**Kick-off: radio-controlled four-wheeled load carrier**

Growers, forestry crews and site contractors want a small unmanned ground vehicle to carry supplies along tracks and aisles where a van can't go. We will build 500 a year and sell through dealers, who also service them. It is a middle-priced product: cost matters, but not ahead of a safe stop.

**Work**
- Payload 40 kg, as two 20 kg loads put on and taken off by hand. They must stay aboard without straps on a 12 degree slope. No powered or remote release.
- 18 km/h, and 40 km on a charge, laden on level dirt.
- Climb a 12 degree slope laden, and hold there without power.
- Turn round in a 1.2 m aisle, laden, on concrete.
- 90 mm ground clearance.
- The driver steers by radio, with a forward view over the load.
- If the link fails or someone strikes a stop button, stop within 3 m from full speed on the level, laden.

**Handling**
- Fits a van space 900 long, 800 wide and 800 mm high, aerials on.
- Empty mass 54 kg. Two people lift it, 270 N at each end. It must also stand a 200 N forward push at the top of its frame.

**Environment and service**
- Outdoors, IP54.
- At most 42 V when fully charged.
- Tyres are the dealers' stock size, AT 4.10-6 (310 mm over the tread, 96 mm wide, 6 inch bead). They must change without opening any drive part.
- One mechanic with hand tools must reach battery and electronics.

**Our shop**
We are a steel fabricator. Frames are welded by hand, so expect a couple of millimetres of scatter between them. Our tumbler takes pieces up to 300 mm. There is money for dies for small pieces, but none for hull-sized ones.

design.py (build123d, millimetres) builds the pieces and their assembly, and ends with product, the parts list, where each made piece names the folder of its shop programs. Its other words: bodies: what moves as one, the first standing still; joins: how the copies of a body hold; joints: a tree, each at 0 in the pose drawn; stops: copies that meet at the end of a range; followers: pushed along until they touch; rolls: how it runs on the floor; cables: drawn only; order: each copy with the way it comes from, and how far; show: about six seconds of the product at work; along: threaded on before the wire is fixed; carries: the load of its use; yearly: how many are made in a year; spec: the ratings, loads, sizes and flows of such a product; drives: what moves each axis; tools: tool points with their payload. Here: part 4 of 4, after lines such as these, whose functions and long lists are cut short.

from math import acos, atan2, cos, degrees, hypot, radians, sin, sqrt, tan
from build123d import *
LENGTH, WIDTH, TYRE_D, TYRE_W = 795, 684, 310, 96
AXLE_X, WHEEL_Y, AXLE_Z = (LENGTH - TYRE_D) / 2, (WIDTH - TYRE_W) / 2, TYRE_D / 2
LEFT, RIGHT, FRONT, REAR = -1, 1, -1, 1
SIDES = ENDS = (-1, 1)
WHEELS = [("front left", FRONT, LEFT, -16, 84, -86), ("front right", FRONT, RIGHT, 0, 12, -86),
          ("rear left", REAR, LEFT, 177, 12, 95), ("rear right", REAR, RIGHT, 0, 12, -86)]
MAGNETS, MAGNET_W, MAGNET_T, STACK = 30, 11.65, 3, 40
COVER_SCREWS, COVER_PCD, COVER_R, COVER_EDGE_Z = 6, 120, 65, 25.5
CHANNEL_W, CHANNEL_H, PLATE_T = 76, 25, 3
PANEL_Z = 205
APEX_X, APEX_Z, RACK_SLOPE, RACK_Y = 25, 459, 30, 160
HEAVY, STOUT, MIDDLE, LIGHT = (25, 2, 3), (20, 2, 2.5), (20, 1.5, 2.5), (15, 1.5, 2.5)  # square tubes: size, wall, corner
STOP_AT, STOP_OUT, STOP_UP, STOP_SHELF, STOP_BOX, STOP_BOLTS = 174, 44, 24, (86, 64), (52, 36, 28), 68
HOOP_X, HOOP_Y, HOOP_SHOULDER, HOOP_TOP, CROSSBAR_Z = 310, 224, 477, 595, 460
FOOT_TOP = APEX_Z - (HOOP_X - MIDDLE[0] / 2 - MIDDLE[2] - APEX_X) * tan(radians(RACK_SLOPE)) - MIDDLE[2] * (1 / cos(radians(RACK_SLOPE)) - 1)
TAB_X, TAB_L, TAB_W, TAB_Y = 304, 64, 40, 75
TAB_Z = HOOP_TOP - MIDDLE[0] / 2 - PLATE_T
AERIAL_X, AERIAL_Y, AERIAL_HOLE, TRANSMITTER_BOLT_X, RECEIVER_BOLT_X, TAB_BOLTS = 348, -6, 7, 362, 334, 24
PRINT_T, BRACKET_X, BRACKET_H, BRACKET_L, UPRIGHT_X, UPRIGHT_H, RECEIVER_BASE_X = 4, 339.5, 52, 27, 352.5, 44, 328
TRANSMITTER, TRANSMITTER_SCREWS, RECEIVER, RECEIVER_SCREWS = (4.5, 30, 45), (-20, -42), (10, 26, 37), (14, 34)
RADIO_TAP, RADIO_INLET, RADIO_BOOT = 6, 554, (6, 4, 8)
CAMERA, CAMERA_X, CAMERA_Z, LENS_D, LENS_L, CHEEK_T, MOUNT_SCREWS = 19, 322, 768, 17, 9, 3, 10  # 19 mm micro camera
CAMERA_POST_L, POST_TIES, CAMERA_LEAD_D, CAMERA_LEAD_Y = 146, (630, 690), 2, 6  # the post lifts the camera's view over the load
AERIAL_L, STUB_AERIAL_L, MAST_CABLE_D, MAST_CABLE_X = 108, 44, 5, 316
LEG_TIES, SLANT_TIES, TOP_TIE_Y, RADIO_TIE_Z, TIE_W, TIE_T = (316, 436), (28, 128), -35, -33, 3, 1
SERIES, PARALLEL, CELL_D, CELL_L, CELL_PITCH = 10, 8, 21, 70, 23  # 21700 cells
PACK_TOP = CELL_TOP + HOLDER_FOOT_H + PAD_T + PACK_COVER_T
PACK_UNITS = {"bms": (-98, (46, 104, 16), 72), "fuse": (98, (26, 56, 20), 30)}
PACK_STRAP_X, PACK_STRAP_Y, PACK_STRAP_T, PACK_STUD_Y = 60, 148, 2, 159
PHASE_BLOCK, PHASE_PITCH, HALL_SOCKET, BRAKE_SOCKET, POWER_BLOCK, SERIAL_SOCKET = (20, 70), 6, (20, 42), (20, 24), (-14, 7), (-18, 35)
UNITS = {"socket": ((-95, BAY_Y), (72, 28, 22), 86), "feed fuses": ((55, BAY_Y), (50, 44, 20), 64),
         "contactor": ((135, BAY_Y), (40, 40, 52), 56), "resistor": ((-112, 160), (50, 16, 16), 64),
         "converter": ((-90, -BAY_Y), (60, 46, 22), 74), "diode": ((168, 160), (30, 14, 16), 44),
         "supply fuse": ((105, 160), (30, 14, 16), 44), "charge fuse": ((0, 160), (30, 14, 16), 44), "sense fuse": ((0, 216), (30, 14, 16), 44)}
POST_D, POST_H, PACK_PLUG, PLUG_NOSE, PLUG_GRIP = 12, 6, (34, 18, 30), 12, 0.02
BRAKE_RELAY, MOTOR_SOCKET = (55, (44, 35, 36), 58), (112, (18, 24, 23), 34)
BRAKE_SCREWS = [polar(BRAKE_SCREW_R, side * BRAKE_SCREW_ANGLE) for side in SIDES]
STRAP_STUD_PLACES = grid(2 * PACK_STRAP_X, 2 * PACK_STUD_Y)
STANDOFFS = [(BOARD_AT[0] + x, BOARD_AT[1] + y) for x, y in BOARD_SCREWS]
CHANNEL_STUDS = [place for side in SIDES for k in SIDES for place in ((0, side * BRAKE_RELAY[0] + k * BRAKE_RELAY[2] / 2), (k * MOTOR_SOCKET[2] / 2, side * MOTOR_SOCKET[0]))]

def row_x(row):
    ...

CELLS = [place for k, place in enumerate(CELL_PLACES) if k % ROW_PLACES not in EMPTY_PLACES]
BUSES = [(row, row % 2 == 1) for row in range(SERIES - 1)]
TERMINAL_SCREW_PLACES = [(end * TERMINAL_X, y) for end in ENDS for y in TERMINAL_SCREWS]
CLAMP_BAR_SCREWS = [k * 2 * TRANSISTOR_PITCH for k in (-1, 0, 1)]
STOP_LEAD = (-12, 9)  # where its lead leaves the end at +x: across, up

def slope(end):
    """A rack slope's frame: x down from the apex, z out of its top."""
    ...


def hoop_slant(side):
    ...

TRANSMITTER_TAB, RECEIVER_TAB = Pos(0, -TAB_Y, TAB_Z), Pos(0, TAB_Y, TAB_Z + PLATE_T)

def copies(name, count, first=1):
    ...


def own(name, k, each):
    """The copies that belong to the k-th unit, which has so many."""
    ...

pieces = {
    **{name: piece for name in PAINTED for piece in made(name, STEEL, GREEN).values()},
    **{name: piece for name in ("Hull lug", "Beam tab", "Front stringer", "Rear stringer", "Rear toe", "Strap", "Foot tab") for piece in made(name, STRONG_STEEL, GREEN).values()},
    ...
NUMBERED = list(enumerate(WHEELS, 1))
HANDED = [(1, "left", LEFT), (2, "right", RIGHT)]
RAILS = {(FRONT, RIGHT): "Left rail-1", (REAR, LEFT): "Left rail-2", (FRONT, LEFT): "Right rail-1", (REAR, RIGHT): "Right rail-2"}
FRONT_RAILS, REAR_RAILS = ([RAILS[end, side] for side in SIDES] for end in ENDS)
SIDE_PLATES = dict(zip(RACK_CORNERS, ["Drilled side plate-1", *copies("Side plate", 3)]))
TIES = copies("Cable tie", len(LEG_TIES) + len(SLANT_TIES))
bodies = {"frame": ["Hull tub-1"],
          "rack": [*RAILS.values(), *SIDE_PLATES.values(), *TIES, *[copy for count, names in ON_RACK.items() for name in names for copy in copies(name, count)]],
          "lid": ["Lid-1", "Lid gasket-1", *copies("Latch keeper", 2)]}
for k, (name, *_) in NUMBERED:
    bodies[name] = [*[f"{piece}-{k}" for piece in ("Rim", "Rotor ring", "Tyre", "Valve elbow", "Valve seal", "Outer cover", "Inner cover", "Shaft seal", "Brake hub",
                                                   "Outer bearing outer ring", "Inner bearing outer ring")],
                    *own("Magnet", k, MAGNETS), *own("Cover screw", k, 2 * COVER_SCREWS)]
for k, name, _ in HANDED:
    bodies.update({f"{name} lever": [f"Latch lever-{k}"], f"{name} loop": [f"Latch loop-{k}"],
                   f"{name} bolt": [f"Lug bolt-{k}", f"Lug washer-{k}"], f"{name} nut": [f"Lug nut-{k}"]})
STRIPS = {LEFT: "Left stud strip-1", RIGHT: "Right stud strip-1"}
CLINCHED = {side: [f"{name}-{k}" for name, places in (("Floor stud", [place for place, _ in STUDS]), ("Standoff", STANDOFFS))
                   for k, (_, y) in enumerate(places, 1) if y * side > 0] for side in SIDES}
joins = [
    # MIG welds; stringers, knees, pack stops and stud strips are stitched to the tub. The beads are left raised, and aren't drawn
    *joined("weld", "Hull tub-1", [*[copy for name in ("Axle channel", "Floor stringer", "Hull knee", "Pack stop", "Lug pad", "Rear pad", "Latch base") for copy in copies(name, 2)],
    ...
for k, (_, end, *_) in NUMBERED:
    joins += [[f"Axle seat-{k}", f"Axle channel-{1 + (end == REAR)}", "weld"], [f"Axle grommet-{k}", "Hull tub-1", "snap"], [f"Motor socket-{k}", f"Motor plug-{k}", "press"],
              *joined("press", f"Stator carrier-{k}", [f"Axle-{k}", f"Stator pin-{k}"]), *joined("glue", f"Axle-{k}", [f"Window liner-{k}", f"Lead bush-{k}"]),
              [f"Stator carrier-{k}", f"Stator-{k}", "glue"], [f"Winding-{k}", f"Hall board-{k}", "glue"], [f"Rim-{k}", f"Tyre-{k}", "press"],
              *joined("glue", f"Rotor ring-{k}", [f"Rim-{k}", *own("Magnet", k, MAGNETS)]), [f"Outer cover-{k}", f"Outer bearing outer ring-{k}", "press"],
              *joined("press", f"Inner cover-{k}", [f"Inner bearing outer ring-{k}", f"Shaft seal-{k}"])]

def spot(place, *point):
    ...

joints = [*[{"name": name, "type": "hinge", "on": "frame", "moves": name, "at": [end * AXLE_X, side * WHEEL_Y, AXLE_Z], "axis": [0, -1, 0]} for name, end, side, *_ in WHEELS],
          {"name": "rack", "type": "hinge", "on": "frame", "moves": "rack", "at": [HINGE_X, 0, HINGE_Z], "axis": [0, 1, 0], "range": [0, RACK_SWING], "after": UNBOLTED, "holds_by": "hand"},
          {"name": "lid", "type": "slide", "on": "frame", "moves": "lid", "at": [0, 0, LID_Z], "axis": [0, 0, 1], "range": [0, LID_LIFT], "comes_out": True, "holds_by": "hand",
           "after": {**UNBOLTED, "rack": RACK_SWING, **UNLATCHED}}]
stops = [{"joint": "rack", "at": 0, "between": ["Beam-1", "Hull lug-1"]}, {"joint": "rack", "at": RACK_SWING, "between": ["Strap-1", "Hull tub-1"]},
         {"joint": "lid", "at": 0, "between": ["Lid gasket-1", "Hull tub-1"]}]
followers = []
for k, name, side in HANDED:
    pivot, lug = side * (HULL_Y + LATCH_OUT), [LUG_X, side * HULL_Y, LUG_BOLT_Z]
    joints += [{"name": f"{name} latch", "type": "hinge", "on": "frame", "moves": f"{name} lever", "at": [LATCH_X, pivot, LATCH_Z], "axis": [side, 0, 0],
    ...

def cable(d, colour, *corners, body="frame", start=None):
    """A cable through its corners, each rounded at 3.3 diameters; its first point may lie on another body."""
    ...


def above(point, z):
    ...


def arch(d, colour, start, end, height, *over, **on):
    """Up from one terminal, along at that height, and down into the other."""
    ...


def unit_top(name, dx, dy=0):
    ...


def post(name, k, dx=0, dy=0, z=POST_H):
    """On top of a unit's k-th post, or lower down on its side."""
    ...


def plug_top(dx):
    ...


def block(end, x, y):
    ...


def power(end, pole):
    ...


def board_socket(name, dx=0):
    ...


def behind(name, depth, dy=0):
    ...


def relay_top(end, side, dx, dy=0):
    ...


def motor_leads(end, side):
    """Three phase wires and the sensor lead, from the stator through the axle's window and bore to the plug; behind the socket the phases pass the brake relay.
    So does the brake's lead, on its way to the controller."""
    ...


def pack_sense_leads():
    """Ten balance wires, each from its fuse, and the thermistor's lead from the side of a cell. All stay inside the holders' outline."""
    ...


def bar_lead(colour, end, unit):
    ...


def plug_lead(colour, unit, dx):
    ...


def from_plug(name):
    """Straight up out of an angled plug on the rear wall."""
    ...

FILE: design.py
BMS_INLET = (PACK_UNITS["bms"][1][1] / 2, PACK_TOP + 6)
INSIDE_LEG = -HOOP_Y + (MIDDLE[0] + MAST_CABLE_D) / 2 + 0.2
ON_SLANT = lambda s: spot(hoop_slant(LEFT), -(MIDDLE[0] + MAST_CABLE_D) / 2 - 0.2, MAST_CABLE_X - HOOP_X, s)
ON_RAIL = lambda along, out, up: spot(slope(REAR), along, RACK_Y + out, up)
CLEAR_OF_HOOP = HOOP_X + (MIDDLE[0] + MAST_CABLE_D) / 2 + 0.5
RADIO_X, RADIO_SIDE = BRACKET_X + PRINT_T + RADIO_BOOT[0] / 2, AERIAL_Y - TAB_Y + TRANSMITTER[1] / 2
STOP_OUTLET = (STOP_OUT + STOP_LEAD[0], STOP_UP + PLATE_T + STOP_LEAD[1])
# Rails
#   42 V (36 V nominal, 40 Ah), 60 A at peak, 10 mm2: pack, 80 A fuse, plug, isolator, contactor; the return runs through the management board and the plug.
#     Behind the contactor a 40 A fuse and 6 mm2 feed each dual controller, which draws 30 A at most. At 42 V no touchable metal needs an earth.
#     Charging (8 A, to 41 V, which leaves room for braking): socket, blocking diode, 10 A fuse. The charger's current and the braking current return through
#     the management board's one port, whose switch bars both at 4.25 V on any group, or below 0 C.
#     Precharge: 5 A supply fuse, the board's relay, 22 ohm, the front controller's feed. A lead of its own, behind a 1 A fuse, reads the bus at the rear controller's feed.
#     The board closes the contactor once that is within 3 V of the pack (0.25 s). After 1 s it gives up: a controller is shorted, or resistor, fuse or lead is open.
#     If the bus stays up with relay and contactor open, it reports a welded contact.
#   24 V, 1.7 A for 0.2 s and then 0.5 A at reduced voltage: each controller's two brake outputs.
#   12 V, 3 A: the converter, behind the supply fuse, for the control board, the coils of contactor and relays (1.2 A), transmitter and camera (0.6 A).
#   5 V, 0.2 A and 3.3 V, 0.05 A: regulators on the control board, for the receiver and the microcontroller.
# Loads
#   Each motor: three 2 mm2 phase wires (14 A rated, 30 A at peak) and a six-core lead (5 V, ground, three Hall latches, thermistor), through one plug to its axle's
#     controller, which brakes it and cuts its current back from 120 C. Controllers: a serial lead each from the control board.
#   Each holding brake: a two-core lead from its controller's brake output, through the auxiliary contact of its wheel's brake relay. It is applied at every standstill.
#   Brake relays: without coil current each takes its motor off the controller, shorts its phases and cuts its brake's coil, so that the springs apply it.
#   Charge permit: the management board's contact opens at 4.15 V on any group, or below 3 C, ahead of its switch; two cores take it through the pack's plug to the
#     control board, where a broken lead reads as open. Then, and always above 42 V, the controllers feed nothing back: they brake in the windings, and the board
#     holds the speed to 2 m/s. If that speed is passed, it drops the brake relays.
#   Stop button: in series with the coils of contactor and relays, so it cuts the drives and applies the brakes whatever the software does. On loss of the link
#     the controllers brake first, and the board then opens the coils' returns.
#   Cells: ten balance wires, each behind a 1 A fuse on its plate, and a thermistor to the management board.
#   Mast: one five-core lead (12 V, 5 V, ground, two serial lines) through the plug to the transmitter, and on to camera and receiver.
# No two sockets of the control board are alike, and the 42 V and the 12 V plug each have a family of their own.
# Inside the hull the leads are bundled and tied, clear of the knees' and stringers' edges; each is drawn as one free run
cables = [
    *[lead for _, end, side, *_ in WHEELS for lead in motor_leads(end, side)],
    # The pack
    bar_lead("red", REAR, "fuse"), bar_lead("black", FRONT, "bms"), plug_lead("red", "fuse", 10), plug_lead("black", "bms", -10), *pack_sense_leads(),
    cable(2.6, "white", (row_x(1), BMS_INLET[0], 229), (row_x(1), PACK_STRAP_Y, 229), above(plug_top(0), 229), plug_top(0)),
    # Drive current
    cable(6, "red", post("socket", 1), above(post("socket", 1), 228), (175, 165, 228), behind("isolator", 95, -10), behind("isolator", 40, -10)),
    cable(6, "red", behind("isolator", 40, 10), behind("isolator", 70, 10), post("contactor", 1, 60, 0, 3), post("contactor", 1, 6, 0, 3)),
    cable(6, "red", post("contactor", 0, -6, 0, 3), above(post("feed fuses", 0), post("contactor", 0, z=3)[2]), post("feed fuses", 0)),
    arch(5, "red", post("feed fuses", 1, 2.6), power(REAR, 1), 210, (150, 150)), arch(5, "red", post("feed fuses", 2, 2.6), power(FRONT, 1), 205, (-150, 165)),
    arch(5, "black", post("socket", 0, 2.6), power(REAR, -1), 220, (-100, 172), (150, 164)), arch(5, "black", post("socket", 0, -2.6), power(FRONT, -1), 192, (-150, 178)),
    # Supply, precharge and the bus's sense lead
    cable(4, "red", post("contactor", 1, 0, -6, 3), post("contactor", 1, 0, -24, 3), above(unit_top("supply fuse", 10), 194), unit_top("supply fuse", 10)),
    arch(2.4, "red", unit_top("supply fuse", -10, -3), unit_top("converter", -22, -6), 214, (-136, 157), (-136, -202)),
    cable(2.4, "black", post("socket", 0, -6, 0, 3), post("socket", 0, -19, 0, 3), (-142, 165, 183), (-142, -190, 183), above(unit_top("converter", -22, 6), 183), unit_top("converter", -22, 6)),
    arch(3.5, "red", unit_top("converter", 22, 16), board_socket("supply"), 186),
    arch(2, "orange", unit_top("supply fuse", -4, 3), board_socket("precharge", 2.5), 182, (131, 150)),
    arch(2, "orange", board_socket("precharge", -2.5), unit_top("resistor", -20), 208, (110, -162), (-132, -162)),
    arch(4, "orange", unit_top("resistor", 19), post("feed fuses", 2, -3), 186),
    arch(4, "orange", post("feed fuses", 1, -3), unit_top("sense fuse", 8), 182),
    arch(2, "violet", unit_top("sense fuse", -8), board_socket("precharge"), 199, (10, 168), (136, 166), (136, -160)),
    # Charging
    cable(2.6, "red", behind("charge", 18, 2), behind("charge", 115, 2), above(unit_top("diode", 8), 198), unit_top("diode", 8)),
    arch(2.6, "red", unit_top("diode", -8), unit_top("charge fuse", 8), 168, (135, 170), (30, 170)),
    cable(4, "red", unit_top("charge fuse", -8), above(unit_top("charge fuse", -8), 196), post("socket", 1, 0, -20, 35), post("socket", 1, 0, -20, 3), post("socket", 1, 0, -6, 3)),
    cable(2.6, "black", behind("charge", 18, -2), behind("charge", 60, -2), (205, -100, 235), (160, 156, 235), (-70, 156, 235), post("socket", 0, 0, -17, 64),
          post("socket", 0, 0, -17, 3), post("socket", 0, 0, -6, 3)),
    # Control
    arch(2.6, "white", unit_top("socket", -22, -11), board_socket("pack"), 198, (-139, 180), (-139, -156), (60, -156)),
    arch(3, "grey", board_socket("front"), block(FRONT, *SERIAL_SOCKET), 192, (-146, -165)), arch(3, "grey", board_socket("rear"), block(REAR, *SERIAL_SOCKET), 228, (140, -183)),
    arch(2.4, "blue", board_socket("relays", -2), relay_top(FRONT, LEFT, 10), 203, (80, -168), (-160, -168)),
    arch(2.4, "blue", board_socket("relays", 2), relay_top(REAR, LEFT, 10), 199, (108, -188), (160, -188)),
    *[cable(2.4, "blue", *[(end * AXLE_X, side * (BRAKE_RELAY[0] - BRAKE_RELAY[1][0] / 2), 165) for side in SIDES]) for end in ENDS],
    arch(3, "blue", board_socket("coil"), unit_top("contactor", 0, -14), 203, (141, -160)),
    cable(3, "yellow", board_socket("stop"), above(board_socket("stop"), 220), (170, -195, 220), (232, 0, 225), behind("stop", 55), behind("stop", 18)),
    cable(MAST_CABLE_D, "black", board_socket("mast"), above(board_socket("mast"), PANEL_Z), behind("mast", 70), behind("mast", 18)),
    # On the rack; both plugs lie close to its hinge, so their leads follow the swing
    cable(4, "black", *from_plug("stop"), (MAST_CABLE_X, RACK_Y + 8, FOOT_TOP + 6), ON_RAIL(STOP_AT + 90, 3, STOP_UP), ON_RAIL(STOP_AT + 50, *STOP_OUTLET),
          ON_RAIL(STOP_AT + STOP_BOX[0] / 2 + 6, *STOP_OUTLET), body="rack", start="frame"),
    cable(MAST_CABLE_D, "black", *from_plug("mast"), (MAST_CABLE_X, INSIDE_LEG, LEG_TIES[0] - 24),
          (MAST_CABLE_X, INSIDE_LEG, LEG_TIES[1] + 4), (CLEAR_OF_HOOP, INSIDE_LEG, CROSSBAR_Z - 9), (CLEAR_OF_HOOP, INSIDE_LEG + 1, CROSSBAR_Z + 10), ON_SLANT(SLANT_TIES[0] - 6),
          ON_SLANT(SLANT_TIES[1] + 22), (MAST_CABLE_X - 3.5, RADIO_SIDE + 33, RADIO_INLET), (RADIO_X, RADIO_SIDE + 33, RADIO_INLET), (RADIO_X, RADIO_SIDE, RADIO_INLET),
          body="rack", start="frame"),
    arch(1.2, "black", spot(RECEIVER_TAB, AERIAL_X, AERIAL_Y, PRINT_T + 2), spot(RECEIVER_TAB, UPRIGHT_X + PRINT_T + 6, AERIAL_Y, PRINT_T + 1 + RECEIVER[2]),
         TAB_Z + PLATE_T + UPRIGHT_H + 3, body="rack"),
    cable(CAMERA_LEAD_D, "black", (RADIO_X, RADIO_SIDE, RADIO_INLET + 8), (RADIO_X, -CAMERA_LEAD_Y, RADIO_INLET + 8),
          *[(HOOP_X + (MIDDLE[0] + CAMERA_LEAD_D) / 2 + 0.2, -CAMERA_LEAD_Y, z) for z in (HOOP_TOP - 15, POST_TIES[1] + 10)],
          (RADIO_X, 0, POST_TIES[1] + 45), (RADIO_X, 0, CAMERA_Z - 4), (CAMERA_X + CAMERA / 2, 0, CAMERA_Z - 4), body="rack"),
    cable(3, "black", (RADIO_X, RADIO_SIDE, RADIO_INLET + 18), (RADIO_X, -TAB_W, RADIO_INLET + 18), (UPRIGHT_X + 9, TAB_W - 15, HOOP_TOP + 4),
          (UPRIGHT_X + 9, TAB_Y + AERIAL_Y - RECEIVER[1] / 2, HOOP_TOP + 4), body="rack"),
]


# ---------------------------------------------------------------- order of assembly
def put(names, way=(0, 0, 1), travel=40, **more):
    return {"put": [names] if isinstance(names, str) else list(names), "from": list(way), "travel": travel, **more}


def group(name, first, *steps):
    return {"group": name, "steps": [{"put": [first]}, *steps]}


def each_side(name, travel=40, way=1):
    return [put(f"{name}-{k}", (0, way * side, 0), travel) for k, side in enumerate(SIDES, 1)]


def wheel_steps(k, name, side):
    """The stator goes in on a press, which holds the axle in line against the magnets' pull until the outer bearing takes it."""
    out, inward, screws = (0, side, 0), (0, -side, 0), own("Cover screw", k, 2 * COVER_SCREWS)
    bearing = lambda which: [f"{which} bearing inner ring-{k}", f"{which} bearing outer ring-{k}"]
    return [
        group(f"{name} stator", f"Axle-{k}", put([f"Key-{k}", f"Window liner-{k}"], travel=10), put(f"Lead bush-{k}", inward, 12), put(f"Stator carrier-{k}", out, 65),
              put([f"Stator-{k}", f"Winding-{k}"], inward, 140), put(f"Stator pin-{k}", out, 15), put(f"Hall board-{k}", inward, 20), put(f"Bearing shim-{k}", out, 15)),
        group(f"{name} outer cover", f"Outer cover-{k}", put(bearing("Outer"), inward, 25)),
        group(f"{name} inner cover", f"Inner cover-{k}", put(f"Shaft seal-{k}", out, 30), put(bearing("Inner"), out, 25)),
        group(f"{name} wheel", f"Rim-{k}", put(f"Valve seal-{k}", out, 30), put(f"Valve elbow-{k}", out, 30),
              put(f"Rotor ring-{k}", inward, 55), *[put(own("Magnet", k, MAGNETS)[pole::2], inward, 55) for pole in (0, 1)],
              put(f"@{name} outer cover", out), put(screws[:COVER_SCREWS], out), put(f"@{name} stator", inward, 90),
              put(f"@{name} inner cover", inward, 100), put(screws[COVER_SCREWS:], inward), put(f"Tyre-{k}", out, 100),
              put([f"Brake body-{k}", f"Brake hub-{k}"], inward, 70)),
        put(f"Axle grommet-{k}", out, 10), put(f"@{name} wheel", out, 70), put(f"Clamp plate-{k}", travel=120), put(own("Clamp screw", k, 4), travel=120),
        put(own("Brake screw", k, len(BRAKE_SCREWS)), inward, 15), put(f"Motor plug-{k}", out, PLUG_NOSE + 2)]


def stud_nuts(first, count):
    return put(copies("Stud nut", count, first), travel=130)


FROM_BELOW, FROM_REAR, FROM_FRONT = (0, 0, -1), (1, 0, 0), (-1, 0, 0)
OVER = {end: (end * sin(radians(RACK_SLOPE)), 0, cos(radians(RACK_SLOPE))) for end in ENDS}
UNDER = {end: tuple(-v for v in OVER[end]) for end in ENDS}
DOWNHILL = {end: (end * cos(radians(RACK_SLOPE)), 0, -sin(radians(RACK_SLOPE))) for end in ENDS}
STRAP_NUTS = len(STRAP_STUD_PLACES)
# The pack is built, fused and tested on the bench, and lowered by the upper holder's rim, under the cover's skirt; its plug goes in last.
order = [
    {"put": ["Hull tub-1"]},
    *[group(f"cross member {k}", f"Axle channel-{k}", put(own("Channel stud", k, len(CHANNEL_STUDS)), FROM_BELOW, 20), put(own("Axle seat", k, 2))) for k in (1, 2)],
    *[put(f"@cross member {k}", travel=150) for k in (1, 2)],
    put(copies("Floor stringer", 2), travel=150), put(copies("Pack stop", 2), travel=150), *each_side("Lug pad"), *each_side("Hull lug"), *each_side("Lug shim"), put(copies("Rear pad", 2), FROM_REAR),
    *[put([f"Latch {part}-{k}" for part in ("base", "lever", "loop")], (0, side, 0)) for k, _, side in HANDED],
    *[group(f"stud strip {k}", STRIPS[side], put(CLINCHED[side], FROM_BELOW, 20)) for k, side in enumerate(SIDES, 1)],
    *[put(f"@stud strip {k}", travel=150) for k in (1, 2)], put(copies("Hull knee", 2), travel=150),
    put([*copies("Brake relay", 4), *copies("Motor socket", 4)], travel=140), put(copies("Channel nut", 2 * len(CHANNEL_STUDS)), travel=130),
    *[step for k, (name, _, side, *_) in NUMBERED for step in wheel_steps(k, name, side)],
    put(copies("Heat spreader", 2), travel=140), put(copies("Thermal pad", 4), travel=140), put(copies("Motor controller", 2), travel=140),
    put([*copies("Controller screw", 8), *copies("Transistor clamp", 4)], travel=140), put(copies("Transistor screw", 4 * len(CLAMP_BAR_SCREWS)), travel=140),
    put([f"{name}-1" for name in ("Pack socket", "Feed fuses", "Contactor", "Precharge resistor", "Converter", "Supply fuse", "Charge fuse", "Sense fuse", "Charge diode")], travel=140),
    stud_nuts(STRAP_NUTS + 1, 2 * len(UNITS)), put("Control board-1", travel=140), put(copies("Board screw", len(STANDOFFS)), travel=140),
    put(["Stop socket-1", "Charge socket-1", "Mast socket-1", "Vent-1"], FROM_REAR), put("Isolator-1", FROM_FRONT, 30),
    put(["Charge socket nut-1", *copies("Mast socket nut", 2), "Vent nut-1"], FROM_FRONT), put("Panel nut-1", FROM_REAR),
    *[group(f"pack terminal {k}", f"End bus plate-{k}", put(f"Terminal bar-{k}")) for k in (1, 2)],
    group("pack", "Cell holder-1", put(copies("Cell", len(CELLS)), travel=20), put("Cell holder-2", travel=20),
          put([f"Bus plate-{k}" for k, (_, on_top) in enumerate(BUSES, 1) if not on_top], FROM_BELOW, 10),
          put([f"Bus plate-{k}" for k, (_, on_top) in enumerate(BUSES, 1) if on_top], travel=10), *[put(f"@pack terminal {k}", travel=10) for k in (1, 2)],
          put(copies("Terminal screw", len(TERMINAL_SCREW_PLACES)), travel=15), put(copies("Tap fuse", SERIES), travel=10),
          put("Upper pad-1", travel=10), put("Pack cover-1", travel=15), put(["Battery management-1", "Main fuse-1"], travel=10)),
    put("Lower pad-1", travel=140), put("@pack", travel=140), put(copies("Pack strap", 2), travel=140), stud_nuts(1, STRAP_NUTS), put("Pack plug-1", travel=120),
    group("lid", "Lid-1", *each_side("Latch keeper"), put("Lid gasket-1", FROM_BELOW)),
    put("@lid", travel=90, aside={f"Latch loop-{k}": [0, side * 9, 0] for k, _, side in HANDED}),
    group("hoop", "Foot tube-1", put(copies("Hoop leg", 2), FROM_REAR), put(copies("Foot tab", 2), FROM_REAR), put("Hoop crossbar-1", FROM_REAR),
          put(copies("Hoop slant", 2), FROM_REAR), put("Hoop top-1"), put("Camera post-1"), put(["Transmitter tab-1", "Receiver tab-1"], FROM_BELOW)),
    group("rack", "Beam-1", *each_side("Beam tab"), put(copies("Post", 2)), put(FRONT_RAILS, OVER[FRONT]), put("Ridge tube-1", DOWNHILL[REAR]),
          put(["Front tube-1", *copies("Stub tube", 2)], UNDER[FRONT]), put("Front stringer-1", OVER[FRONT]), put([*REAR_RAILS, "Rear stringer-1"], OVER[REAR]),
          put("@hoop", UNDER[REAR], 30), put(SIDE_PLATES.values()), put("Rear toe-1", OVER[REAR], 30), put("Stop shelf-1", (0, RIGHT, 0), 20),
          *[put(own("Rod bush", k, 2), DOWNHILL[end]) for k, end in enumerate(ENDS, 1)], put(["Front rod-1", "Rear rod-1"], (0, 1, 0), 350),
          put("Strap-1", (0, -1, 0), 20), put("Strap washer-1", (0, -1, 0), 20), put("Strap bolt-1", (0, -1, 0), 20)),
    put("@rack", travel=100), *each_side("Hinge bush", 15), *each_side("Rear washer", 15), *each_side("Rear bolt", 30), *each_side("Rear nut", 20, -1),
    *each_side("Lug washer", 15), *each_side("Lug bolt"), *each_side("Lug nut", 20, -1),
    put("Stop button-1", OVER[REAR]), put(copies("Stop bolt", 2), OVER[REAR]), put(copies("Stop nut", 2), UNDER[REAR], 12),
    group("video", "Transmitter bracket-1", put("Transmitter-1", FROM_BELOW, 70), put(copies("Radio screw", 2), FROM_FRONT)),
    group("control radio", "Receiver bracket-1", put("Stub aerial-1", travel=100), put("Receiver-1", FROM_REAR), put(copies("Radio screw", 2, 3), FROM_FRONT)),
    group("camera", "Camera mount-1", put("Camera-1"), *each_side("Camera screw")),
    put("@video", FROM_BELOW), put("@control radio", travel=60), put(copies("Bracket bolt", 4)), put(copies("Bracket nut", 4), FROM_BELOW),
    put("@camera", FROM_REAR), put(copies("Mount screw", 2), FROM_REAR), put("Rod aerial-1"), put(["Mast plug-1", "Stop plug-1"], FROM_REAR),
    {"put": [*TIES, "Top tie-1", *copies("Post tie", len(POST_TIES)), "Radio tie-1"], "in_place": "tied"},
]

PAYLOAD_KG, TOP_RPM = 40, 308
product = {
    "name": "Four-wheeled skid-steer unmanned load carrier",
    "yearly": 500,
    "pieces": pieces, "bodies": bodies, "joins": joins, "joints": joints, "followers": followers, "stops": stops, "cables": cables, "order": order,
    # Direct drive, 15 turns a coil, 0.94 N m an ampere: 308 rpm on the 310 mm tyre is 18 km/h. Laden (101 kg), a wheel needs 3.1 N m on level dirt, 12.9 on a 15 degree slope,
    # and 20 to 25 to turn on the spot on concrete (friction 0.8 to 1). 30 A give 27 N m cold and 26 hot. At the rated 13 N m a winding loses 68 W and runs 93 K warm;
    # above that its thermistor sets the spell. Each spring-applied brake holds 15 N m, where 15 degrees ask 10. With the shorted phases (17 to 27 N m from 1 to 6 m/s)
    # the brakes stop the vehicle from full speed in 2 m on the level and 3 m down that slope, where the tyres grip.
    "drives": [{"joint": name, "by": [f"Stator-{k}", f"Rotor ring-{k}"], "rated": 13, "peak": 26, "speed": TOP_RPM * 6, "brake": True} for k, (name, *_) in NUMBERED],
    "rolls": {"along": [-1, 0, 0], "wheels": [[name, f"Tyre-{k}"] for k, (name, *_) in NUMBERED]},
    "tools": [{"on": "Ridge tube-1", "at": [APEX_X, 0, APEX_Z], "payload_kg": PAYLOAD_KG}],
    # Half of the load lies on each slope, against its toe
    "carries": [{"on": list(RAILS.values()), "newtons": PAYLOAD_KG * 10}, {"on": ["Rear toe-1"], "newtons": PAYLOAD_KG * 5, "way": list(DOWNHILL[REAR])}],
    "show": [{"move": {"roll": 800}, "seconds": 2.2}, {"move": {"roll": -400}, "seconds": 2.6}, {"move": {"roll": 0}, "seconds": 1.2}],
    "spec": {"size": [LENGTH, WIDTH, None], "grams": 54000, "volts": 42, "watts": 1600, "ip": 54,
             # Pushed by the hoop, and lifted at both ends
             "loads": [{"on": "Hoop top-1", "newtons": 200, "way": [-1, 0, 0]}, *[{"on": rod, "newtons": 270, "way": [0, 0, 1]} for rod in ("Front rod-1", "Rear rod-1")]]},
}
